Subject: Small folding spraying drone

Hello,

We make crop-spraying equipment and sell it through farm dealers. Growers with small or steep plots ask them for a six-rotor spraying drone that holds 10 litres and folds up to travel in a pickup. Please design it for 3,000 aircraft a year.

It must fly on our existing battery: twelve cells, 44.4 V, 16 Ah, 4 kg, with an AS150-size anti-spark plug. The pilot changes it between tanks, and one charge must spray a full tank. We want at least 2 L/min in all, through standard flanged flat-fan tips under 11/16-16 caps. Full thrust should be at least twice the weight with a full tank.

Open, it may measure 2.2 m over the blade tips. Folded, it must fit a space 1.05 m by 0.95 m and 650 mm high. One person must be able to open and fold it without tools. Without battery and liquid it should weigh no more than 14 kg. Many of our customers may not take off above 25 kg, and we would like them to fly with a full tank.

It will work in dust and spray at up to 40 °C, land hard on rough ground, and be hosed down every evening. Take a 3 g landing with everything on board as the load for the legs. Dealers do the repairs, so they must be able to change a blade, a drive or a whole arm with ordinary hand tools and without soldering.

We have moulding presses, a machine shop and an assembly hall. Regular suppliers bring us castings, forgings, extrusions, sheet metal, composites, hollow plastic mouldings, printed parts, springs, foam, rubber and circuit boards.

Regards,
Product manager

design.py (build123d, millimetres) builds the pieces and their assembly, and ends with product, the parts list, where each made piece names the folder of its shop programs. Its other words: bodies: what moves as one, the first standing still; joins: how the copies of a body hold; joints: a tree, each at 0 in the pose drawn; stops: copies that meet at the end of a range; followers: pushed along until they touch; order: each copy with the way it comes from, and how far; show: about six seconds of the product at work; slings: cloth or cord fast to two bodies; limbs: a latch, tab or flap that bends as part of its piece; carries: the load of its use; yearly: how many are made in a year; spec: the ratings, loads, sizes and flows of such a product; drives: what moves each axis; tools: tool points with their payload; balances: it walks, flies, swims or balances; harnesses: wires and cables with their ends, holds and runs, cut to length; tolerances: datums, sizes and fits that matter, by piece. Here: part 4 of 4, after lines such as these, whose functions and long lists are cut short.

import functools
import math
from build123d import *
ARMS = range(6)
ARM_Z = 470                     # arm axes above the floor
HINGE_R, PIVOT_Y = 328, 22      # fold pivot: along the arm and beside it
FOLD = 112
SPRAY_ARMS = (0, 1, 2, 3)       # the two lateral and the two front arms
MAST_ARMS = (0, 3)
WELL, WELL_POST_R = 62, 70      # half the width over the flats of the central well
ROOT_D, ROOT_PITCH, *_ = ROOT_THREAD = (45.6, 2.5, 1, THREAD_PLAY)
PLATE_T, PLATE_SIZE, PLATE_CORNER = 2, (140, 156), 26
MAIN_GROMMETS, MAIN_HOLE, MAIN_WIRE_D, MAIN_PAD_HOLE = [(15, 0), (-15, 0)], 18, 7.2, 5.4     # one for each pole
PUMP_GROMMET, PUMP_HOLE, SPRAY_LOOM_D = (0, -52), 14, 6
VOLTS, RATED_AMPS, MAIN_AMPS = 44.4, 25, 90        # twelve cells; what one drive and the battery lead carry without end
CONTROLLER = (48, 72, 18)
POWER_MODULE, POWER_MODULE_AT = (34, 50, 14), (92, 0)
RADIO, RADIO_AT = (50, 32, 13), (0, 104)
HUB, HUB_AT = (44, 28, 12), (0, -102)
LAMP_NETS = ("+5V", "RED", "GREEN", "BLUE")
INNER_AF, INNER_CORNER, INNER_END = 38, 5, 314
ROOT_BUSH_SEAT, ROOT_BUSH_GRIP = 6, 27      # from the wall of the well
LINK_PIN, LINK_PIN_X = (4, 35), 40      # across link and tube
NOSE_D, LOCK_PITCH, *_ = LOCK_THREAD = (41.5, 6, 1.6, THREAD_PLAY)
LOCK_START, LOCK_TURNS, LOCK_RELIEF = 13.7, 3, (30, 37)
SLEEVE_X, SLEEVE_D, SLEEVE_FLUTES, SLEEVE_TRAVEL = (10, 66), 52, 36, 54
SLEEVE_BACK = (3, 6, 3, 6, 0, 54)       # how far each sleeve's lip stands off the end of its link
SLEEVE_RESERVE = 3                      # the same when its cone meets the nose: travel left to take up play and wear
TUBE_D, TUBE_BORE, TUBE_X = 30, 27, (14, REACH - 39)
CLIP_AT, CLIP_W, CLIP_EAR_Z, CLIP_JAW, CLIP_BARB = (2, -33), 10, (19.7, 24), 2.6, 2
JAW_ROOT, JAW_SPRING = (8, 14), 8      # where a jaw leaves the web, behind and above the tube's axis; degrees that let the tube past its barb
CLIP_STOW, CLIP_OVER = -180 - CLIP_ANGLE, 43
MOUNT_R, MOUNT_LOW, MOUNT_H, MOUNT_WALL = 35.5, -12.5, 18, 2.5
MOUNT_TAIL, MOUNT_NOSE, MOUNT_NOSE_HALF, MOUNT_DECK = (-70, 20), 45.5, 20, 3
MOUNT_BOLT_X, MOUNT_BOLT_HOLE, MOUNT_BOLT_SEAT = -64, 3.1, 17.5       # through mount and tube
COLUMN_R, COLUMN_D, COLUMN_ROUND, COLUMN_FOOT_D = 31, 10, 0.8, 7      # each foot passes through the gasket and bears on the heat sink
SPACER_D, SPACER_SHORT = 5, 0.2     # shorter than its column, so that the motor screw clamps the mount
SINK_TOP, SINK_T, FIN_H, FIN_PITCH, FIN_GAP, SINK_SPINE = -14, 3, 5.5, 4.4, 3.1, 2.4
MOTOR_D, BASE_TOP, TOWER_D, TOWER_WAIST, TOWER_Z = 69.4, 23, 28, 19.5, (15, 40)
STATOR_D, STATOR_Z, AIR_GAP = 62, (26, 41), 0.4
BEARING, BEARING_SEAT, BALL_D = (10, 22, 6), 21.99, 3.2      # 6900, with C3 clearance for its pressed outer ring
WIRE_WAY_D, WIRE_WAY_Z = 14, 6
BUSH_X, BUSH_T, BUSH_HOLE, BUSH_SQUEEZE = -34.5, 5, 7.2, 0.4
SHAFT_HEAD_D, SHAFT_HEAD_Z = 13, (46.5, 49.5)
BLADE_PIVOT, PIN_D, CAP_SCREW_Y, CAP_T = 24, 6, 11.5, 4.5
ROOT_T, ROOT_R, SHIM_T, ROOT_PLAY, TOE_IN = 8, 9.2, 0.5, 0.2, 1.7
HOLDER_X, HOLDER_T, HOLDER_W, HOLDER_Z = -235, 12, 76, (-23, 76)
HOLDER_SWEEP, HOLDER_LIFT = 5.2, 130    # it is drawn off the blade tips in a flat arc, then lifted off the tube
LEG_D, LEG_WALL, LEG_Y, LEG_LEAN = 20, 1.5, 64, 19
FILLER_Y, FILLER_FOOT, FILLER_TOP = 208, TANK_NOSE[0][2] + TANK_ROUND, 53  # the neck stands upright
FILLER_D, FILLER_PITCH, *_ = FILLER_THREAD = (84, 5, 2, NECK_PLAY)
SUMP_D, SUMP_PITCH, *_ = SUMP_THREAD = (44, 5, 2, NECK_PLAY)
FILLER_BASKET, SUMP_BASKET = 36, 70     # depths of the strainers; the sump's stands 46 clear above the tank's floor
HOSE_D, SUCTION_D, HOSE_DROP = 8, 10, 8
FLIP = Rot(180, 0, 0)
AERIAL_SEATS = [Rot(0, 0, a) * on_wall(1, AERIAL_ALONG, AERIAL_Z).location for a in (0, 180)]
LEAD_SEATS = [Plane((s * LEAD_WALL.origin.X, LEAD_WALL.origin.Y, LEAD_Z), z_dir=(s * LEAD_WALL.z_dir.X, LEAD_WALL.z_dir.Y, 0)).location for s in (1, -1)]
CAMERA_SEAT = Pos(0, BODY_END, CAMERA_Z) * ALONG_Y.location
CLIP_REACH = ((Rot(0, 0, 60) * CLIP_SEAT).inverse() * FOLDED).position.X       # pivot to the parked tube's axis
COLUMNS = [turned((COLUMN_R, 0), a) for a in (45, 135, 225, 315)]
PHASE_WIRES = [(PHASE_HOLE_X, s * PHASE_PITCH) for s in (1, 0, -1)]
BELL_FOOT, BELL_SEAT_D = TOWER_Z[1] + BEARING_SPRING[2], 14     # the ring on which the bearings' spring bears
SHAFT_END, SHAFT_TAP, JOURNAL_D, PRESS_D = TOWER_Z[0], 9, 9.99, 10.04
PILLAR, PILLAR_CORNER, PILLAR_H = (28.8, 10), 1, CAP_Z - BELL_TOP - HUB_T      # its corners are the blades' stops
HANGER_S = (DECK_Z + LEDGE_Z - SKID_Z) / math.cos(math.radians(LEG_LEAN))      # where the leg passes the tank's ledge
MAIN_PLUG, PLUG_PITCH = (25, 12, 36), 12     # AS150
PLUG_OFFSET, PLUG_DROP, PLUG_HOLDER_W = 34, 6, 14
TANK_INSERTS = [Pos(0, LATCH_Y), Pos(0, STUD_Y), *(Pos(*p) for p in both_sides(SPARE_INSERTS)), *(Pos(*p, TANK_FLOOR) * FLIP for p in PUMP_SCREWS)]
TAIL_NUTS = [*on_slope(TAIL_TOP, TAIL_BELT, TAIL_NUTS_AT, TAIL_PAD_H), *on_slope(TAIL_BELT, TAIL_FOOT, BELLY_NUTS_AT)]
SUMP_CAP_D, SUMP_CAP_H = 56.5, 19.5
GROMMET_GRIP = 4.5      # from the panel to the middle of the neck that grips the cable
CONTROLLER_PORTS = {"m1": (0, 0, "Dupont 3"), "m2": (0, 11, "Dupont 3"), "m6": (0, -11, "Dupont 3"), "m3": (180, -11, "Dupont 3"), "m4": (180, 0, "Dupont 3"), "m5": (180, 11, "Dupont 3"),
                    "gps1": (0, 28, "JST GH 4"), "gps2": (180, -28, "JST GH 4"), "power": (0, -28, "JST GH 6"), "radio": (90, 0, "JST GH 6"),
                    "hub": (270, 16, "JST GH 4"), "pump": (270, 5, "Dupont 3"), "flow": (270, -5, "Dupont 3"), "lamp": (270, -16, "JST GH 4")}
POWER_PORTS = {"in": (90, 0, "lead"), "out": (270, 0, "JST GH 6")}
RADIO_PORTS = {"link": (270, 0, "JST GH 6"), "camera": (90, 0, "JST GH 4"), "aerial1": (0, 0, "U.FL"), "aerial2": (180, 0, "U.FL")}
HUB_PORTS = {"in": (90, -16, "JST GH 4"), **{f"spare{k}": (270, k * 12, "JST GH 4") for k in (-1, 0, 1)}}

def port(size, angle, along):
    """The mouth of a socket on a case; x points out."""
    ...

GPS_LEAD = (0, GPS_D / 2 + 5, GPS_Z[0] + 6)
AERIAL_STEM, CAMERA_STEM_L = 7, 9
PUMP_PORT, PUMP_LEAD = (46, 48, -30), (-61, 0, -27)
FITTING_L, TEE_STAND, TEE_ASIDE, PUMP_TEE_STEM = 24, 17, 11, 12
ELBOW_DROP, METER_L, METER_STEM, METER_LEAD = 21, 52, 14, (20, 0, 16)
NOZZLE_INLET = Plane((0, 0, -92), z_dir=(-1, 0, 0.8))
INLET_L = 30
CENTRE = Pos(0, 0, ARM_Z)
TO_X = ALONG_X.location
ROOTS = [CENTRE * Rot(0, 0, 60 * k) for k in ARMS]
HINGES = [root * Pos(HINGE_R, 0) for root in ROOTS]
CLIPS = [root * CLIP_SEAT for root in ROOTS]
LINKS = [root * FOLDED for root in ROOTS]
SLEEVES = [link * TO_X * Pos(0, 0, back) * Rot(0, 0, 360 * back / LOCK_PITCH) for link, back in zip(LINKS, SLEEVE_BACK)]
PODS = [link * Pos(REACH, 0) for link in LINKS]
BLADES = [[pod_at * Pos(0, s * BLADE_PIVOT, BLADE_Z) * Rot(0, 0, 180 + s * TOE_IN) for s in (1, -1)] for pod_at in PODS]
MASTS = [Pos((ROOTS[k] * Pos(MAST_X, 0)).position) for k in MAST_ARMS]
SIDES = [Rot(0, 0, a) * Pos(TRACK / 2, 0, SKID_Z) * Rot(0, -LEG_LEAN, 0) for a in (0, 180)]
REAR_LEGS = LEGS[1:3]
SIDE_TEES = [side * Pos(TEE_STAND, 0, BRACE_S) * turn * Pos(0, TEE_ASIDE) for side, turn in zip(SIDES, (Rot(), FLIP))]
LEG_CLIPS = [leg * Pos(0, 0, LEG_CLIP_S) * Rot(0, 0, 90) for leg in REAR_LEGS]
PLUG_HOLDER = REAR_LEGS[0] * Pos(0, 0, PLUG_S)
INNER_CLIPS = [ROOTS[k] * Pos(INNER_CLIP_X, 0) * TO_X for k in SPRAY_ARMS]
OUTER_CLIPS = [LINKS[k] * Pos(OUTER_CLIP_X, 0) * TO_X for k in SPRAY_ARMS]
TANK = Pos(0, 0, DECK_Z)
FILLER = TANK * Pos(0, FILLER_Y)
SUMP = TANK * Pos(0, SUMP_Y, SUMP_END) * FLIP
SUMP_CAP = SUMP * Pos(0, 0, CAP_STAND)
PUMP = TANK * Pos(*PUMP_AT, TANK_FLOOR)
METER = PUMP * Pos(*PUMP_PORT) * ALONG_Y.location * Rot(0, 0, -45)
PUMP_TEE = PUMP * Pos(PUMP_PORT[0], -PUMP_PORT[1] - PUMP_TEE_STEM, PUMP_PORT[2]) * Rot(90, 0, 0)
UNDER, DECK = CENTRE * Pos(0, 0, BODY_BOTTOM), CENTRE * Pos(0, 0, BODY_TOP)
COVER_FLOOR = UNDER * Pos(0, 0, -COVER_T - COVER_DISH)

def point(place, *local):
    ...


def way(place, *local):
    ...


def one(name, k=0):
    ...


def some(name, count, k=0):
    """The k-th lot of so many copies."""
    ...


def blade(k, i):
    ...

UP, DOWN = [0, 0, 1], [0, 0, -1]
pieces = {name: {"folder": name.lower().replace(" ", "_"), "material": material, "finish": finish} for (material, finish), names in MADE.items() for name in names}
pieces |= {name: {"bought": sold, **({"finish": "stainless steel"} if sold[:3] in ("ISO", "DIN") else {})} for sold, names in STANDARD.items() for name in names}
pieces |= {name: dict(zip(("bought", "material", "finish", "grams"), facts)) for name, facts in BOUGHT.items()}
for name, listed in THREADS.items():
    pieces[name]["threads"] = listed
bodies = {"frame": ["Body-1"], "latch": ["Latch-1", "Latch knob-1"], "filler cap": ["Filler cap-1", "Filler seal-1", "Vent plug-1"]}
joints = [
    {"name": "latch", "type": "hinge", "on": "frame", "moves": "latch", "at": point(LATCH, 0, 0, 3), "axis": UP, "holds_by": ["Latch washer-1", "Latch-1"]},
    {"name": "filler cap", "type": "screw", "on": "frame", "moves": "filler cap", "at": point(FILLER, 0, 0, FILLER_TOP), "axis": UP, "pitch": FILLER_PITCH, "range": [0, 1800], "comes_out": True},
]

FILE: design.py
joins = [
    # The knurled inserts are melted into blind holes
    *([insert, "Body-1", "press"] for insert in some("Top insert", 10) + some("Bottom insert", 22)),
    *([insert, "Bottom cover-1", "press"] for insert in some("Cover insert", 4)),
    *([insert, "Tank-1", "press"] for insert in some("Tank insert", len(TANK_INSERTS)) + some("Hanger insert", 4) + some("Tail nut", len(TAIL_NUTS))),
    ["Tail lens-1", "Body-1", "glue"], ["Tail board-1", "Tail lens-1", "glue"], ["Canopy gasket-1", "Body-1", "glue"], *([bush, "Body-1", "press"] for bush in some("Root bush", 6)),
    ["Cover gasket-1", "Bottom cover-1", "press"],      # its holes are stretched over the cover's pads
    *([grommet, "Body-1", "snap"] for grommet in some("Lead grommet", 2)), *([grommet, "Bottom cover-1", "snap"] for grommet in (*some("Main grommet", 2), "Pump grommet-1")),
    # The avionics stick on pads of foam tape, and can be pulled off
    ["Flight controller-1", "Controller plate-1", "glue"], *([unit, "Body-1", "glue"] for unit in ("Power module-1", "Radio receiver-1", "CAN hub-1")),
    *([one("Satellite receiver", k), one("Mast dish", k), "glue"] for k in range(2)),
    ["Battery plate-1", "Tank-1", "rests"],     # the stud's head and the latch keep it down
    ["Latch knob-1", "Latch-1", "press"], ["Vent plug-1", "Filler cap-1", "snap"],
    ["Filler seal-1", "Filler cap-1", "press"], ["Sump seal-1", "Sump cap-1", "press"], ["Tether-1", "Filler neck-1", "press"],
    ["Filler neck-1", "Tank-1", "weld"], ["Sump neck-1", "Tank-1", "weld"],
    ["Flow meter-1", "Pump-1", "press"], ["Pump tee-1", "Pump-1", "press"],       # stems in the toothed collets of push-in fittings
    *([one("Nozzle inlet", k), one("Nozzle holder", k), "snap"] for k in SPRAY_ARMS),
    *([one(f"{which} hose clip", k), one(f"{which} arm", k), "press"] for k in SPRAY_ARMS for which in ("Inner", "Outer")),
    *([one(name, k), one("Skid", k // 2), "press"] for k in range(4) for name in ("Skid cushion", "Skid plug")),
    *([one("Leg hose clip", k), one("Leg", k + 1), "press"] for k in range(2)), ["Plug holder-1", "Leg-2", "clamp"],
    *([one(a, k), one(b, k), "glue"] for k in range(2) for a, b in (("Mast", "Mast foot"), ("Mast dish", "Mast"))),
    *([one(name, k), one("Inner arm", arm), "clamp"] for k, arm in enumerate(MAST_ARMS) for name in ("Mast foot", "Mast strap")),
]
stops, drives, limbs, followers = [], [], [], []
STOP_CORNER = Vector(BLADE_PIVOT - PILLAR[0] / 2 + PILLAR_CORNER, PILLAR[1] / 2 - PILLAR_CORNER)
BLADE_OPEN = 90 + TOE_IN
BLADE_SWING = BLADE_OPEN + 90 + math.degrees(math.acos((ROOT_R + PILLAR_CORNER) / STOP_CORNER.length) - math.atan2(STOP_CORNER.Y, STOP_CORNER.X))     # the root's flank meets the pillar
TURNS = 360 / LOCK_PITCH        # degrees of the sleeve for a millimetre
run_on = {f"sleeve {k + 1}": -SLEEVE_BACK[k] * TURNS for k in ARMS}
locked = {name: turn + SLEEVE_RESERVE * TURNS for name, turn in run_on.items()}
unlocked = {f"sleeve {k + 1}": (SLEEVE_TRAVEL - SLEEVE_BACK[k]) * TURNS for k in ARMS}
spread = unlocked | {f"fold {k + 1}": -FOLD for k in ARMS}
for k in ARMS:
    n, pod_at = k + 1, PODS[k]
    # Each drive parks across the next arm's hinge: an arm swings half-way out by itself, and right out once the arm behind it has gone half-way
    ajar = unlocked | {f"fold {(k - 1) % 6 + 1}": -FOLD / 2}
    swung_out = ajar | {f"fold {n}": -FOLD}
    bodies[f"arm {n}"] = [*(one(name, k) for name in ("Hinge link", "Link pin", "Outer arm", "Loom bush", "Phase bush", "Motor mount", "Mount bolt", "Mount nut", "Drive lens",
                                                      "Drive gasket", "Heat sink", "Drive board", "Thermal pad", "Motor base", "Stator")),
                          *(c for name, count in (("Clamp screw", 4), ("Clamp nut", 4), ("Motor spacer", 4), ("Motor screw", 4), ("Drive board screw", 2), ("Bearing outer ring", 2)) for c in some(name, count, k))]
    if k in SPRAY_ARMS:
        bodies[f"arm {n}"] += [*(one(name, k) for name in ("Nozzle holder", "Nozzle inlet", "Drop rod", "Nozzle body", "Nozzle tip", "Nozzle cap", "Outer hose clip")), *some("Nozzle spacer", 2, k), *some("Nozzle screw", 2, k)]
    bodies[f"rotor {n}"] = [*(one(name, k) for name in ("Bell", "Magnet ring", "Shaft", "Bearing spring", "Shaft washer", "Shaft screw", "Hub", "Hub cap")),
                            *(c for name, count in (("Bearing inner ring", 2), ("Hub screw", 4), ("Blade pin", 2), ("Blade washer", 4), ("Blade spring", 2), ("Hub cap screw", 2)) for c in some(name, count, k))]
    bodies |= {f"sleeve {n}": [one("Lock sleeve", k)], f"clip {n}": [one("Parking clip", k)], f"holder {n}": [one("Blade holder", k)], f"blade {n}a": [blade(k, 0)], f"blade {n}b": [blade(k, 1)]}
    joints += [
        {"name": f"fold {n}", "type": "hinge", "on": "frame", "moves": f"arm {n}", "at": point(HINGES[k], 0, PIVOT_Y), "axis": UP, "range": [-FOLD, 0],
         "after": ajar, "holds_by": [one("Parking clip", n % 6), one("Outer arm", k)]},      # when folded; spread, it is the sleeve that holds it
        {"name": f"sleeve {n}", "type": "screw", "on": f"arm {n}", "moves": f"sleeve {n}", "at": point(LINKS[k], LOCK_START + LOCK_PITCH, 0), "axis": way(LINKS[k], 1, 0), "pitch": LOCK_PITCH,
         "range": [run_on[f"sleeve {n}"], unlocked[f"sleeve {n}"]], "comes_out": True},
        {"name": f"clip {n}", "type": "hinge", "on": "frame", "moves": f"clip {n}", "at": point(CLIPS[k]), "axis": UP, "range": [CLIP_STOW, CLIP_OVER],
         "after": swung_out, "holds_by": [one("Clip nut", k), one("Parking clip", k)]},
        {"name": f"rotor {n}", "type": "hinge", "on": f"arm {n}", "moves": f"rotor {n}", "at": point(pod_at, 0, 0, sum(TOWER_Z) / 2), "axis": UP, "after": swung_out},
        # The foam holder has no guide: a hand draws it off the blades
        {"name": f"holder {n}", "type": "turn-slide", "on": f"arm {n}", "moves": f"holder {n}", "at": point(pod_at, HOLDER_X - 17, 0, -ARM_Z), "axis": UP, "about": way(pod_at, 0, -1),
         "range": {"turn": [0, HOLDER_SWEEP], "slide": [0, HOLDER_LIFT]}, "after": {f"sleeve {n}": run_on[f"sleeve {n}"], f"holder {n}.turn": HOLDER_SWEEP}, "loose": True},
        *({"name": f"blade {n}{ab}", "type": "hinge", "on": f"rotor {n}", "moves": f"blade {n}{ab}", "at": point(BLADES[k][i]), "axis": axis, "range": [0, BLADE_SWING], "after": swung_out,
           "holds_by": [one("Blade washer", 4 * k + 2 + i), blade(k, i)]} for i, (ab, axis) in enumerate((("a", DOWN), ("b", UP)))),
    ]
    stops += [{"joint": f"fold {n}", "at": -FOLD, "between": [one("Hinge link", k), one("Hinge socket", k)]},
              {"joint": f"sleeve {n}", "at": run_on[f"sleeve {n}"], "between": [one("Lock sleeve", k), one("Hinge link", k)]},
              *({"joint": f"blade {n}{ab}", "at": BLADE_SWING, "between": [blade(k, i), one("Hub", k)]} for i, ab in enumerate("ab"))]
    for jaw, s in ((f"upper jaw {n}", 1), (f"lower jaw {n}", -1)):
        z0, z1 = sorted((3 * s, 30 * s))
        limbs.append({"name": jaw, "of": one("Parking clip", k), "box": [[CLIP_REACH - JAW_ROOT[0], -CLIP_W, z0], [CLIP_REACH + 25, CLIP_W, z1]],
                      "at": point(CLIPS[k], CLIP_REACH - JAW_ROOT[0], 0, JAW_ROOT[1] * s), "axis": way(CLIPS[k], 0, -s), "range": [0, JAW_SPRING]})
        followers.append({"joint": jaw, "between": [jaw, one("Outer arm", (k - 1) % 6)], "toward": -1})
    # 0.053 N m an ampere: 25 A in the windings without end; at full throttle 66 A (60 A from the battery), 6198 rpm and 111 N of thrust
    drives.append({"joint": f"rotor {n}", "by": [one("Stator", k), one("Magnet ring", k)], "rated": 1.3, "peak": 3.5, "speed": 6198 * 6})
    joins += [*([one(a, k), one(b, k), how] for a, b, how in (("Outer arm", "Hinge link", "glue"), ("Link pin", "Hinge link", "press"), ("Motor mount", "Outer arm", "clamp"), ("Drive lens", "Motor mount", "glue"),
                                                             ("Thermal pad", "Heat sink", "glue"), ("Stator", "Motor base", "glue"), ("Magnet ring", "Bell", "glue"), ("Shaft", "Bell", "press"),
                                                             ("Root seal", "Root collar", "press"), ("Root seal", "Inner arm", "press"), ("Loom bush", "Motor mount", "press"), ("Phase bush", "Motor mount", "press"))),
              *([c, one(b, k), "press"] for a, b in (("Bearing outer ring", "Motor base"), ("Blade pin", "Hub")) for c in some(a, 2, k))]


def put(names, come=None, travel=0):
    names = [names] if isinstance(names, str) else names
    return {"put": names, "from": come, "travel": travel} if come else {"put": names}


def screw_on(name, seat, out, lead, thread_l, travel):
    """It comes along the axis of its seat, and is turned for the length of the thread."""
    return {"put": [name], "path": [way(seat, 0, 0, out * thread_l), way(seat, 0, 0, out * travel)], "lead": lead, "at": point(seat)}


def group(name, *steps):
    return {"group": name, "steps": list(steps)}


def inner_arm_steps(k):
    out, root_screws, hinge_screws = way(ROOTS[k], 1, 0), some("Root screw", 4, k), some("Hinge screw", 8, k)
    return [put(one("Inner arm", k), out, 90), put(root_screws[:2], UP, 30), put(root_screws[2:], DOWN, 30),
            group(f"gland {k + 1}", put(one("Root collar", k)), put(one("Root seal", k), way(ROOTS[k], -1, 0), 15)), screw_on(f"@gland {k + 1}", ROOTS[k] * TO_X, 1, ROOT_PITCH, 4 * ROOT_PITCH, 150),
            *([put(one("Inner hose clip", k), out, 80)] if k in SPRAY_ARMS else []), put(one("Hinge socket", k), out, 60),
            *(put(hinge_screws[2 * i:2 * i + 2], way(ROOTS[k] * Rot(90 * i, 0, 0), 0, 0, 1), 15) for i in range(4))]


def drive_steps(k):
    """The drive is built and wired on the bench: its seven wires are soldered, trimmed and varnished from below before the heat sink shuts it."""
    n, bearings = k + 1, [[one("Bearing outer ring", 2 * k + i), one("Bearing inner ring", 2 * k + i)] for i in range(2)]
    return [group(f"bell {n}", put(one("Bell", k)), put(one("Shaft", k), UP, 40), put(one("Magnet ring", k), DOWN, 35)),
            group(f"motor {n}", put(one("Motor base", k)), put(bearings[0], DOWN, 15), put(bearings[1], UP, 15), put(one("Stator", k), UP, 25), put(one("Bearing spring", k), UP, 15),
                  put(f"@bell {n}", UP, 35), put(one("Shaft washer", k), DOWN, 10), put(one("Shaft screw", k), DOWN, 15)),
            group(f"sink {n}", put(one("Heat sink", k)), put(one("Thermal pad", k), UP, 10)),
            group(f"drive {n}", put(one("Motor mount", k)), put(one("Phase bush", k), UP, 10), {"put": [one("Loom bush", k)], "path": [way(PODS[k], 8, 0), [0, 0, -40]]}, put(f"@motor {n}", UP, 20),
                  put(one("Drive board", k), DOWN, 30), put(some("Drive board screw", 2, k), DOWN, 20), put(one("Drive lens", k), DOWN, 20),
                  put(some("Motor spacer", 4, k), DOWN, 40), put(one("Drive gasket", k), DOWN, 15), put(f"@sink {n}", DOWN, 30), put(some("Motor screw", 4, k), DOWN, 60))]


def outer_arm_steps(k):
    """The drive's loom is drawn plugs first through tube, hinge and inner arm into the well, where the split root bush is laid round it. It comes out the same way."""
    n, out = k + 1, way(LINKS[k], 1, 0)
    return [*drive_steps(k),
            group(f"outer arm {n}", put(one("Hinge link", k)), put(one("Outer arm", k), out, 60), put(one("Link pin", k), way(LINKS[k], 0, -1), 40),
                  screw_on(one("Lock sleeve", k), SLEEVES[k], 1, LOCK_PITCH, 4 * LOCK_PITCH, 320),
                  *([put(one("Outer hose clip", k), out, 150)] if k in SPRAY_ARMS else []), put(one("Parking clip", n % 6), out, 90), put(f"@drive {n}", out, 60),
                  put(one("Mount bolt", k), UP, 50), put(one("Mount nut", k), DOWN, 15), put(some("Clamp screw", 4, k), UP, 35), put(some("Clamp nut", 4, k), DOWN, 20)),
            put(f"@outer arm {n}", way(LINKS[k], 0, -1), 70), put(one("Pivot washer", k), UP, 10), put(one("Pivot bolt", k), UP, 70), put(one("Pivot nut", k), DOWN, 15),
            put(one("Clip bolt", n % 6), UP, 60), put(one("Clip nut", n % 6), DOWN, 15), {"put": [one("Root bush", k)], "path": [way(ROOTS[k], -35, 0), [0, 0, 60]]}]


def gear_steps(k):
    side = SIDES[k]
    up_leg, down_leg, outboard, inboard, along = way(side, 0, 0, 1), way(side, 0, 0, -1), way(side, 1, 0), way(side, -1, 0), [way(side, 0, 1), way(side, 0, -1)]
    plug = [put("Plug holder-1", up_leg, 70), put("Plug holder screw-1", outboard, 20), put("Plug holder nut-1", inboard, 10), put("Battery plug-1", up_leg, 40),
            put(some("Plug bolt", 2), down_leg, 30), put(some("Plug nut", 2), up_leg, 15)]
    steps = [put(one("Skid", k)), *(put(one("Skid tee", 2 * k + i), along[i], 220) for i in range(2)),
             *(put(one(name, 2 * k + i), along[1 - i], 170) for name in ("Skid cushion", "Skid plug") for i in range(2)),
             group(f"legs {k + 1}", put(one("Leg brace", k)), *(put(one(name, 2 * k + i), along[i], 25) for i in range(2) for name in ("Leg", "Brace washer", "Brace screw")),
                   put(some("Tank hanger", 2, k), down_leg, 280), put(one("Leg hose clip", k), down_leg, 150)),
             put(f"@legs {k + 1}", up_leg, 45), put(some("Tee bolt", 4, k), outboard, 45), put(some("Tee nut", 4, k), inboard, 15),
             *([] if k else plug), put(some("Leg seat", 2, k), up_leg, 50)]
    for i in range(2):
        steps += [put([one("Leg bolt", j + 2 * k + i) for j in (0, 4)], along[i], 50), put([one("Leg nut", j + 2 * k + i) for j in (0, 4)], along[1 - i], 15)]
    return [group(f"gear {k + 1}", *steps, put(one("Side tee", k), outboard, 20), put(one("Side tee screw", k), outboard, 35)),
            put(f"@gear {k + 1}", DOWN, 30), put(some("Seat screw", 8, k), DOWN, 14)]


def nozzle_steps(k):
    return [put(one("Nozzle holder", k), DOWN, 15), *(put(some(name, 2, k), DOWN, 45) for name in ("Nozzle spacer", "Nozzle screw")),
            *(put(one(name, k), DOWN, 30) for name in ("Nozzle inlet", "Drop rod", "Nozzle body", "Nozzle tip", "Nozzle cap"))]


def propeller_steps(k):
    """Blades are weighed and fitted in pairs that match within 0.1 g."""
    washers = some("Blade washer", 4, k)
    return [group(f"hub {k + 1}", put(one("Hub", k)), put(some("Blade pin", 2, k), UP, 15)), put(f"@hub {k + 1}", UP, 15), put(some("Hub screw", 4, k), UP, 25), put(washers[:2], UP, 15),
            put([blade(k, 0), blade(k, 1)], UP, 30), put(washers[2:], UP, 15), put(some("Blade spring", 2, k), UP, 15), put(one("Hub cap", k), UP, 15), put(some("Hub cap screw", 2, k), UP, 20),
            {"put": [one("Blade holder", k)], "path": [way(PODS[k], -46, 0), [0, 0, 70]]}]


tank_inserts = some("Tank insert", len(TANK_INSERTS))
order = [
    put("Body-1"), put(some("Top insert", 10), UP, 15), put(some("Bottom insert", 22), DOWN, 15), put("Tail lens-1", [0, -1, 0], 15), {"put": ["Tail board-1"], "path": [[0, 2, 0], [0, 0, 45]]},
    *(step for k in range(2) for step in (put(one("Lead grommet", k), way(LEAD_SEATS[k], 0, 0, 1), 12), put(one("Aerial", k), way(AERIAL_SEATS[k], 0, 0, 1), 15),
                                          {"put": [one("Aerial nut", k)], "path": [way(AERIAL_SEATS[k], 0, 0, -6), [0, 0, 40]]})),
    put("Camera-1", [0, 1, 0], 15), {"put": ["Camera nut-1"], "path": [[0, -8, 0], [0, 0, 50]]},
    *(step for k in ARMS for step in inner_arm_steps(k)),
    *(step for k in ARMS for step in outer_arm_steps(k)),
    group("power", put("Bottom cover-1"), put(some("Cover insert", 4), UP, 15), put([*some("Main grommet", 2), "Pump grommet-1"], DOWN, 12), put("Power board-1", UP, 15), put(some("Power board screw", 4), UP, 30),
          put("Cover gasket-1", UP, 40)),
    put("@power", DOWN, 45), put(some("Cover screw", 6), DOWN, 15),
    *(step for k in range(2) for step in gear_steps(k)),
    group("cap", put("Filler cap-1"), put("Filler seal-1", DOWN, 30)), group("sump cap", put("Sump cap-1"), put("Sump seal-1", UP, 20)),
    group("tank", put("Tank-1"), put("Filler neck-1", UP, 15), put("Sump neck-1", DOWN, 15), put(tank_inserts[:-4], UP, 15), put(tank_inserts[-4:], DOWN, 15), put(some("Hanger insert", 4), UP, 15),
          *(put(some("Tail nut", 4, k), way(TAIL_NUTS[4 * k], *UP), 15) for k in range(2)),
          put("Sump strainer-1", DOWN, SUMP_BASKET + 5), screw_on("@sump cap", SUMP, 1, SUMP_PITCH, SUMP_CAP_H, 10),
          *(put(name, DOWN, 35) for name in ("Sump elbow-1", "Pump-1", some("Pump washer", 4), some("Pump screw", 4))),
          put("Flow meter-1", [0, 1, 0], 25), put("Pump tee-1", [0, -1, 0], 25),
          *(put(name, UP, 45) for name in ("Battery plate-1", "Plate stud-1", "Stud screw-1", "Latch-1", "Latch washer-1", "Latch bush-1", "Latch screw-1", "Latch knob-1", "Filler strainer-1")),
          screw_on("@cap", FILLER, 1, FILLER_PITCH, 5 * FILLER_PITCH, 20), {"put": ["Tether-1"], "in_place": "opened"}, put("Vent plug-1", UP, 15)),      # the tether's eye is stretched over the cap
    {"put": ["@tank"], "path": [[0, 0, -25], [0, 290, 0], [0, 0, -200]]},      # its ridges pass under the hangers, and then it is lifted
    *({"put": some("Hanger washer", 4)[k::2], "path": [[0, 0, 15], [0, s * 150, 0]]} for k, s in enumerate((1, -1))), put(some("Hanger screw", 4), UP, 300),
    put("Controller plate-1", UP, 15), put(some("Plate screw", 4), UP, 15), put(["Flight controller-1", "Power module-1", "Radio receiver-1", "CAN hub-1"], UP, 20),
    put(some("Mast foot", 2), UP, 30), put(some("Mast strap", 2), DOWN, 30), put(some("Mast screw", 4), DOWN, 25),
    *(put(some(name, 2), UP, 25) for name in ("Mast", "Mast dish", "Satellite receiver")),
    *(step for k in SPRAY_ARMS for step in nozzle_steps(k)),
    put("Canopy gasket-1", UP, 30), put("Canopy-1", UP, 90), put(some("Canopy screw", 6), UP, 25),
    *(step for k in ARMS for step in propeller_steps(k)),
]
show = [
    {"move": {"sleeve 6": run_on["sleeve 6"] + 360}, "seconds": 0.2},
    {"move": {f"holder {k + 1}.turn": HOLDER_SWEEP for k in ARMS}, "seconds": 0.3},
    {"move": {f"holder {k + 1}.slide": HOLDER_LIFT for k in ARMS}, "seconds": 0.3},
    {"move": unlocked, "seconds": 0.5},
    {"move": spread, "seconds": 1.5},
    {"move": locked | {name: to for k in ARMS for name, to in ((f"clip {k + 1}", CLIP_STOW), (f"blade {k + 1}a", BLADE_OPEN), (f"blade {k + 1}b", BLADE_OPEN))}, "seconds": 1.2},
    {"move": {f"rotor {k + 1}": 720 if k % 2 else -720 for k in ARMS}, "light": True, "seconds": 2.2, "steady": True},
]

# ---- Wiring and hoses
# 44.4 V: battery -> anti-spark plug -> two AWG6 leads -> power board. Pulling the plug is the hard stop; the radio's stop channel cuts the throttles.
#   With a full tank, 26.5 kg, each rotor hovers at 43 N, 3980 rpm, 1.2 N m and 13.4 A: 83 A with the pump. Plug and leads carry 90 A without end,
#   the board 150 A; more than that accelerates the aircraft, and lasts seconds.
#   The drives have no fuse, as one that blew would drop the aircraft: each limits its own current.
#   Each rotor, 25 A rated: XT60 -> arm loom -> drive board -> three phase leads. The loom's throttle pair ends in an optocoupler, apart from the motor's return.
#   Pump, 2 A: 5 A fuse -> XT30 -> spray loom, with its throttle and the flow meter's leads -> a sealed plug for each under the tank.
#   Power module, 0.4 A: 2 A fuse -> XT30. It measures the battery's voltage and tells the flight controller by I2C, which warns at 44 V and lands at 43 V.
# 5 V, 1.5 A: power module -> flight controller -> radio and camera, CAN hub, two satellite receivers, flow meter, tail lamp.
# 12 V and 3.3 V, 0.1 A: made on each drive board for its gates and its controller.
UNITS = {"Flight controller": (DECK * Pos(0, 0, PLATE_T), CONTROLLER, CONTROLLER_PORTS), "Power module": (DECK * Pos(*POWER_MODULE_AT), POWER_MODULE, POWER_PORTS),
         "Radio receiver": (DECK * Pos(*RADIO_AT), RADIO, RADIO_PORTS), "CAN hub": (DECK * Pos(*HUB_AT), HUB, HUB_PORTS)}
CAN = [("+5V", "red", 0.1), ("CAN_H", "yellow", 0.05), ("CAN_L", "green", 0.05), ("GND", "black", 0.1)]


def socket_end(unit, name, **words):
    place, size, ports = UNITS[unit]
    mouth = place * port(size, *ports[name][:2])
    return {"on": one(unit), "by": ports[name][2], "at": point(mouth), "out": way(mouth, 1, 0), "row": way(mouth, 0, 1), "keyed": f"label {name}", **words}


def plain_end(copy, by, place, out=UP, **words):
    return {"on": copy, "by": by, "at": point(place), "out": way(place, *out), **words}


def board_end(board, ref, **words):
    return {"board": board, "ref": ref, **words}


def hold(place, along=UP, **words):
    return {"at": point(place), "along": way(place, *along), **words}


def led(place, *points):
    return [point(place, *p) for p in points]


def grommet_hold(copy, seat):
    return hold(seat * Pos(0, 0, GROMMET_GRIP), by=copy)


def lead(name, after, a, b, length, points, wires, size="AWG28", cover="twisted", holds={}):
    """Wires (net, colour, amps) from pin to like pin."""
    return {"name": name, "after": after, "ends": {"a": a, "b": b}, "holds": holds, "runs": [{"via": ["a", length, *points, "b"], **({"cover": cover} if cover else {})}],
            "wires": [[net, f"a.{k}", f"b.{k}", f"{size} {colour}", amps] for k, (net, colour, amps) in enumerate(wires, 1)]}


def arm_loom(k):
    n, root, side, lateral = k + 1, ROOTS[k], 1 if k in (0, 1, 5) else -1, k % 3 == 0
    throttle = socket_end("Flight controller", f"m{n}", after="Flight controller-1")
    over_hinge = [point(HINGES[k] * Pos(0, PIVOT_Y) * Rot(0, 0, a), 0, 4 - PIVOT_Y, -3) for a in (0, FOLD / 2, FOLD)]
    return {"name": f"Arm loom {n}", "after": one("Drive board", k),
            "ends": {"power": board_end("Power board-1", f"J{n}", keyed="all alike", after="Cover screw-1"), "throttle": throttle, "drive": board_end(one("Drive board", k), "J1")},
            "holds": {"fork": hold(root * Pos(WELL + ROOT_BUSH_GRIP - 14, 0), (1, 0)), "root": hold(root * Pos(WELL + ROOT_BUSH_GRIP, 0), (1, 0), by=one("Root bush", k), after=one("Root bush", k)),
                      "bush": hold(PODS[k] * Pos(BUSH_X, 0, WIRE_WAY_Z), (1, 0), by=one("Loom bush", k))},
            "runs": [["power", 68, *led(root, (42, 0, 17), (58, 0, 4)), "fork"],
                     {"via": ["throttle", 65 if lateral else 105, [side * 52, throttle["at"][1], ARM_Z + 33], *([] if lateral else led(root, (50, 0, 22))), *led(root, (58, 0, 8)), "fork"], "cover": "twisted"},
                     {"via": ["fork", 14, "root", 617, *led(root, (200, 0, -6), (290, 2, -2)), *over_hinge, *led(LINKS[k], (LINK_PIN_X, 0, -8), (200, 0, -6)), point(PODS[k], MOUNT_BOLT_X, 6, 2), "bush"], "cover": "sleeve"},
                     ["bush", 26, "drive"]],
            "wires": [["VBAT", "power.2", "drive.4", "AWG14 silicone red", RATED_AMPS], ["GND", "power.1", "drive.1", "AWG14 silicone black", RATED_AMPS],
                      ["PWM", "throttle.1", "drive.3", "AWG26 silicone white", 0.01], ["GND>PWM_RETURN", "throttle.3", "drive.2", "AWG26 silicone black", 0.01]]}


def phase_lead(k, i):
    (phase, colour), over = (("U", "blue"), ("V", "yellow"), ("W", "orange"))[i], PODS[k] * Pos(*PHASE_WIRES[i])
    start, bush = STATOR_Z[0] - 2, MOUNT_H - MOUNT_DECK / 2
    return lead(f"Phase lead {k + 1}{phase}", one("Drive board", k), plain_end(one("Stator", k), "lead", over * Pos(0, 0, start), DOWN), board_end(one("Drive board", k), f"J{i + 2}"),
                start - bush, ["bush", 24], [(phase, colour, RATED_AMPS)], "AWG14 silicone", None, {"bush": hold(over * Pos(0, 0, bush), by=one("Phase bush", k))})


def battery_lead(k, net, colour, length, *points):
    """Each pole has a grommet of its own, which it fills."""
    cup = PLUG_HOLDER * Pos((k - 0.5) * PLUG_PITCH, -PLUG_OFFSET, MAIN_PLUG[2] / 2 - PLUG_DROP)
    return lead(f"Battery lead {k + 1}", "Seat screw-1", board_end("Power board-1", f"J{k + 9}", out=DOWN, after="Power board-1"), plain_end("Battery plug-1", "solder", cup, after="Battery plug-1"), 21,
                ["grommet", length, *led(UNDER, *points)], [(net, colour, MAIN_AMPS)], "AWG6 silicone", None,
                {"grommet": grommet_hold(one("Main grommet", k), COVER_FLOOR * Pos(*MAIN_GROMMETS[k]) * FLIP)})


def satellite_lead(k):
    s, seat = 1 - 2 * k, CENTRE * LEAD_SEATS[k]
    return {"name": f"Satellite lead {k + 1}", "after": "Satellite receiver-1",
            "ends": {"a": plain_end(one("Satellite receiver", k), "lead", MASTS[k] * Pos(*GPS_LEAD), (0, 1)), "b": socket_end("Flight controller", f"gps{k + 1}", fitted_in_place=True)},
            "holds": {"grommet": grommet_hold(one("Lead grommet", k), seat)},
            "runs": [["a", 185, *led(CENTRE, (218 * s, 54, 88), (200 * s, 52, 45), (186 * s, 54, 8), (166 * s, 74, -2)), point(seat, 0, 0, 12), "grommet", 150, point(seat, 0, 0, -7),
                      *led(CENTRE, (120 * s, 46, 22), (104 * s, 54, 42), (70 * s, 50, 48), (44 * s, 31, 45)), "b"]],
            "cables": [{"kind": "4x0.08 cable", "d": 3, "from": "a", "to": "b", "cores": [[net, str(i), str(i), colour, amps] for i, (net, colour, amps) in enumerate(CAN, 1)]}]}

def aerial_lead(k, via, holds={}):
    return {"name": f"Aerial lead {k + 1}", "after": "Radio receiver-1",
            "ends": {"a": socket_end("Radio receiver", f"aerial{k + 1}", exit=[0, -1, 0], row=UP), "b": plain_end(one("Aerial", k), "lead", CENTRE * AERIAL_SEATS[k] * Pos(0, 0, -AERIAL_STEM), DOWN)},
            "holds": holds, "runs": [["a", *via, "b"]], "cables": [{"kind": "coax", "d": 1.13, "from": "a", "to": "b", "amps": 0.05}]}


SPRAY_PLUGS = {"pump": ("Superseal 4", Pos(-100, -48, 103)), "meter": ("Superseal 3", Pos(-100, -18, 100))}
PUMP_WIRES = [("VPUMP", "red", 2), ("GND", "black", 2), ("PUMP", "white", 0.01), ("GND", "black", 0.01)]
METER_WIRES = [("FLOW", "yellow", 0.02), ("+5V", "red", 0.02), ("GND", "black", 0.02)]


def spray_plug(name, out, mates):
    kind, place = SPRAY_PLUGS[name]
    return {"by": kind, "at": point(place), "out": [out, 0, 0], "row": [0, 1, 0], "mates": mates}


spray_loom = {
    "name": "Spray loom", "after": "Hanger screw-4",
    "ends": {"pump": spray_plug("pump", -1, "Pump lead.b"), "meter": spray_plug("meter", -1, "Meter lead.b"), "power": board_end("Power board-1", "J8", keyed="label pump", fitted_in_place=True),
             **{end: socket_end("Flight controller", name, after="Flight controller-1", fitted_in_place=True) for end, name in (("throttle", "pump"), ("flow", "flow"))}},
    "holds": {"low": hold(Pos(-172, -46, 128), (-0.6, 0, 0.8)), "high": hold(CENTRE * Pos(*PUMP_GROMMET, -14)),
              "grommet": grommet_hold("Pump grommet-1", COVER_FLOOR * Pos(*PUMP_GROMMET) * FLIP),
              **{name: hold(REAR_LEGS[1] * Pos(0, (LEG_D + SPRAY_LOOM_D) / 2 + 0.3, s), tie="Leg-3") for name, s in (("tie 1", 187), ("tie 2", 302))}},
    "runs": [{"via": ["pump", 65, "low"], "cover": "sleeve"}, {"via": ["meter", 75, "low"], "cover": "sleeve"},
             {"via": ["low", 95, "tie 1", 134, point(REAR_LEGS[1], 4, 33, HANGER_S + 10), "tie 2", 243,
                      *led(REAR_LEGS[1], (-15, 9, 339), (-21, -10, 375)), [-80, -36, 418], [-22, -48, 405], "grommet", 34, "high"], "cover": "sleeve"},
             ["high", 55, *led(CENTRE, (0, -54, 4), (0, -45, 11)), "power"],
             *({"via": ["high", 70, *led(CENTRE, (x, -58, 12), (x, -59, 36)), end], "cover": "twisted"} for end, x in (("throttle", 5), ("flow", -5)))],
    "wires": [*([net, end, f"pump.{k}", f"AWG{20 if amps > 1 else 22} silicone {colour}", amps] for k, (end, (net, colour, amps)) in enumerate(zip(("power.2", "power.1", "throttle.1", "throttle.3"), PUMP_WIRES), 1)),
              *([net, f"flow.{k}", f"meter.{k}", f"AWG22 silicone {colour}", amps] for k, (net, colour, amps) in enumerate(METER_WIRES, 1))]}


def hose(name, a, b, via, clips={}, size=(HOSE_D, 5)):
    return {"name": name, "after": "Nozzle cap-4", "ends": {"a": a, "b": b}, "runs": [["a", *via, "b"]],
            "holds": {key: hold(place * Pos(0, -across / 2 - HOSE_DROP), by=copy) for key, (copy, place, across) in clips.items()},
            "cables": [{"kind": "orange PU hose {}x{}".format(*size), "d": size[0], "from": "a", "to": "b"}]}


def tee_end(copy, place, *out):
    return plain_end(copy, "fitting", place * Pos(*(FITTING_L * v for v in out)), out)


def riser(k, outlet, length, points):
    s = 1 - 2 * k
    return hose(f"Riser {k + 1}", tee_end("Pump tee-1", PUMP_TEE, *outlet), tee_end(one("Side tee", k), SIDE_TEES[k], 0, 0, -s),
                [length, *points, "leg", 205], {"leg": (one("Leg hose clip", k), LEG_CLIPS[k], LEG_D)})


def arm_hose(k):
    side, lateral = k // 2, k % 3 == 0
    s = 1 - 2 * side
    feed = [150, [150 * s, 8, 412], [185 * s, 2, 437]] if lateral else [235, [150 * s, 95, 372], [106 * s, 155, 420], [108 * s, 187, 440]]
    return hose(f"Arm hose {k + 1}", tee_end(one("Side tee", side), SIDE_TEES[side], *((0, 0, s) if lateral else (0, 1, 0))),
                plain_end(one("Nozzle inlet", k), "fitting", PODS[k] * NOZZLE_INLET.location * Pos(0, 0, INLET_L)),
                [*feed, "inner", 292, point(ROOTS[k], 300, 20, -45), point(LINKS[k], 80, 5, -60), "outer", 162, point(PODS[k], -107, 0, -36)],
                {"inner": (one("Inner hose clip", k), INNER_CLIPS[k], INNER_AF), "outer": (one("Outer hose clip", k), OUTER_CLIPS[k], TUBE_D)})


harnesses = [
    *(arm_loom(k) for k in ARMS), *(phase_lead(k, i) for k in ARMS for i in range(3)), *(satellite_lead(k) for k in range(2)), spray_loom,
    battery_lead(0, "VBAT", "red", 210, (28, -18, -36), (66, -72, -28), (100, -96, -16)),
    battery_lead(1, "GND", "black", 250, (-2, -20, -38), (56, -84, -36), (104, -112, -16), (124, -104, -18)),
    lead("Pump lead", "Pump tee-1", plain_end("Pump-1", "lead", PUMP * Pos(*PUMP_LEAD), (-1, 0)), spray_plug("pump", 1, "Spray loom.pump"), 45, [], PUMP_WIRES, "AWG20 silicone", "sleeve"),
    lead("Meter lead", "Pump tee-1", plain_end("Flow meter-1", "lead", METER * Pos(*METER_LEAD), (1, 0)), spray_plug("meter", 1, "Spray loom.meter"), 106, [[25, 12, 78], "tie", 53], METER_WIRES, "AWG22 silicone", "sleeve",
         {"tie": hold(PUMP * Pos(-52, 24.4, PUMP_LEAD[2]), (1, 0), tie="Pump-1")}),
    lead("Module feed", "Hanger screw-4", board_end("Power board-1", "J7", keyed="label module"), socket_end("Power module", "in", after="Power module-1"), 145,
         led(CENTRE, (8, 36, 20), (40, 24, 26), (52, 20, 36), (64, 32, 44), (84, 40, 42)), [("GND", "black", 0.4), ("VMOD", "red", 0.4)], "AWG20 silicone"),
    lead("Controller supply", "Power module-1", socket_end("Power module", "out"), socket_end("Flight controller", "power"), 80, led(CENTRE, (84, -42, 43), (50, -30, 45)),
         [("+5V", "red", 0.75), ("+5V", "red", 0.75), ("SCL", "yellow", 0.01), ("SDA", "green", 0.01), ("GND", "black", 0.75), ("GND", "black", 0.75)], "AWG26 silicone"),
    lead("Radio link", "Radio receiver-1", socket_end("Flight controller", "radio"), socket_end("Radio receiver", "link"), 50, led(CENTRE, (0, 62, 50)),
         [("+5V", "red", 0.8), ("SBUS", "white", 0.01), ("DOWNLINK", "yellow", 0.01), ("UPLINK", "green", 0.01), ("GND", "black", 0.4), ("GND", "black", 0.4)]),
    lead("Hub link", "CAN hub-1", socket_end("Flight controller", "hub"), socket_end("CAN hub", "in"), 52, led(CENTRE, (18, -62, 50)), CAN),
    lead("Camera lead", "Radio receiver-1", socket_end("Radio receiver", "camera"), plain_end("Camera-1", "lead", CENTRE * CAMERA_SEAT * Pos(0, 0, -CAMERA_STEM_L), DOWN), 60,
         led(CENTRE, (0, 136, 34), (0, 137, 10)), [("+5V", "red", 0.4), ("VIDEO+", "white", 0.01), ("VIDEO-", "green", 0.01), ("GND", "black", 0.4)]),
    lead("Lamp lead", "Flight controller-1", socket_end("Flight controller", "lamp"), board_end("Tail board-1", "J1", out=[0, 1, 0], after="Tail board-1"), 140,
         led(CENTRE, (-30, -75, 41), (-30, -120, 40), (-12, -134, 32)), [(net, colour, 0.06) for net, colour in zip(LAMP_NETS, ("white", "red", "green", "blue"))]),
    aerial_lead(0, [125, *led(CENTRE, (40, 88, 41), (85, 76, 41), (101, 82, 28), (102, 93, 16))]),
    aerial_lead(1, [120, point(CENTRE, -52, 66, 40), "tape", 122, *led(CENTRE, (-90, -60, 40), (-101, -82, 28), (-102, -93, 16))],
                {"tape": hold(DECK * Pos(-65, 0, PLATE_T + 0.7), (0, -1), by="tape", on="Controller plate-1")}),
    hose("Suction hose", plain_end("Sump elbow-1", "fitting", SUMP_CAP * Pos(0, -FITTING_L, ELBOW_DROP), (0, -1)), plain_end("Flow meter-1", "fitting", METER * Pos(0, 0, METER_L)),
         [275, [-2, 125, 84], [35, 160, 88], [76, 125, 94]], size=(SUCTION_D, 8)),
    riser(0, (1, 0, 0), 220, [[180, -95, 85], [236, -72, 115]]),
    riser(1, (0, 0, 1), 485, [[45, -180, 92], [-30, -207, 90], [-88, -215, 90], [-144, -188, 90], [-225, -95, 100]]),
    *(arm_hose(k) for k in SPRAY_ARMS),
]

tolerances = {
    "Shaft": {"features": [{"at": [PRESS_D / 2, 0, (BELL_FOOT + SHAFT_HEAD_Z[0]) / 2], "size": "h6"}]},
    "Motor base": {"features": [{"at": [BEARING_SEAT / 2, 0, z + s * BEARING[2] / 2], "size": [-0.013, 0]} for z, s in zip(TOWER_Z, (1, -1))]},
    "Motor mount": {"datums": [[-COLUMN_R, 0, MOUNT_H]], "features": [{"at": [x + (SPACER_D + COLUMN_FOOT_D) / 4, y, SINK_TOP], "place": 0.15} for x, y in COLUMNS]},
}

product = {
    "name": "Folding six-rotor spraying drone, 10 litres",
    "yearly": 3000,
    "pieces": pieces, "bodies": bodies, "joins": joins, "joints": joints, "stops": stops, "drives": drives, "limbs": limbs, "followers": followers,
    "slings": [["Tether-1", "frame", "filler cap"]],
    "harnesses": harnesses, "order": order, "show": show, "tolerances": tolerances,
    "balances": True,
    "tools": [{"on": "Tank-1", "at": point(TANK, 0, 0, -50), "payload_kg": 14}],       # 10 litres and a 4 kg battery
    "carries": [{"on": ["Tank-1"], "newtons": 100}, {"on": ["Battery plate-1"], "newtons": 40}],
    "spec": {"grams": 12500, "volts": VOLTS,       # frame with drives and spray system, without battery
             "flows": [{"of": "water", "bar": 0, "in": point(FILLER, 0, 0, FILLER_TOP - 10), "out": point(SUMP_CAP, 0, 3 - FITTING_L, ELBOW_DROP), "bore": 6}]},      # the gravity feed, up to the pump's hose
}
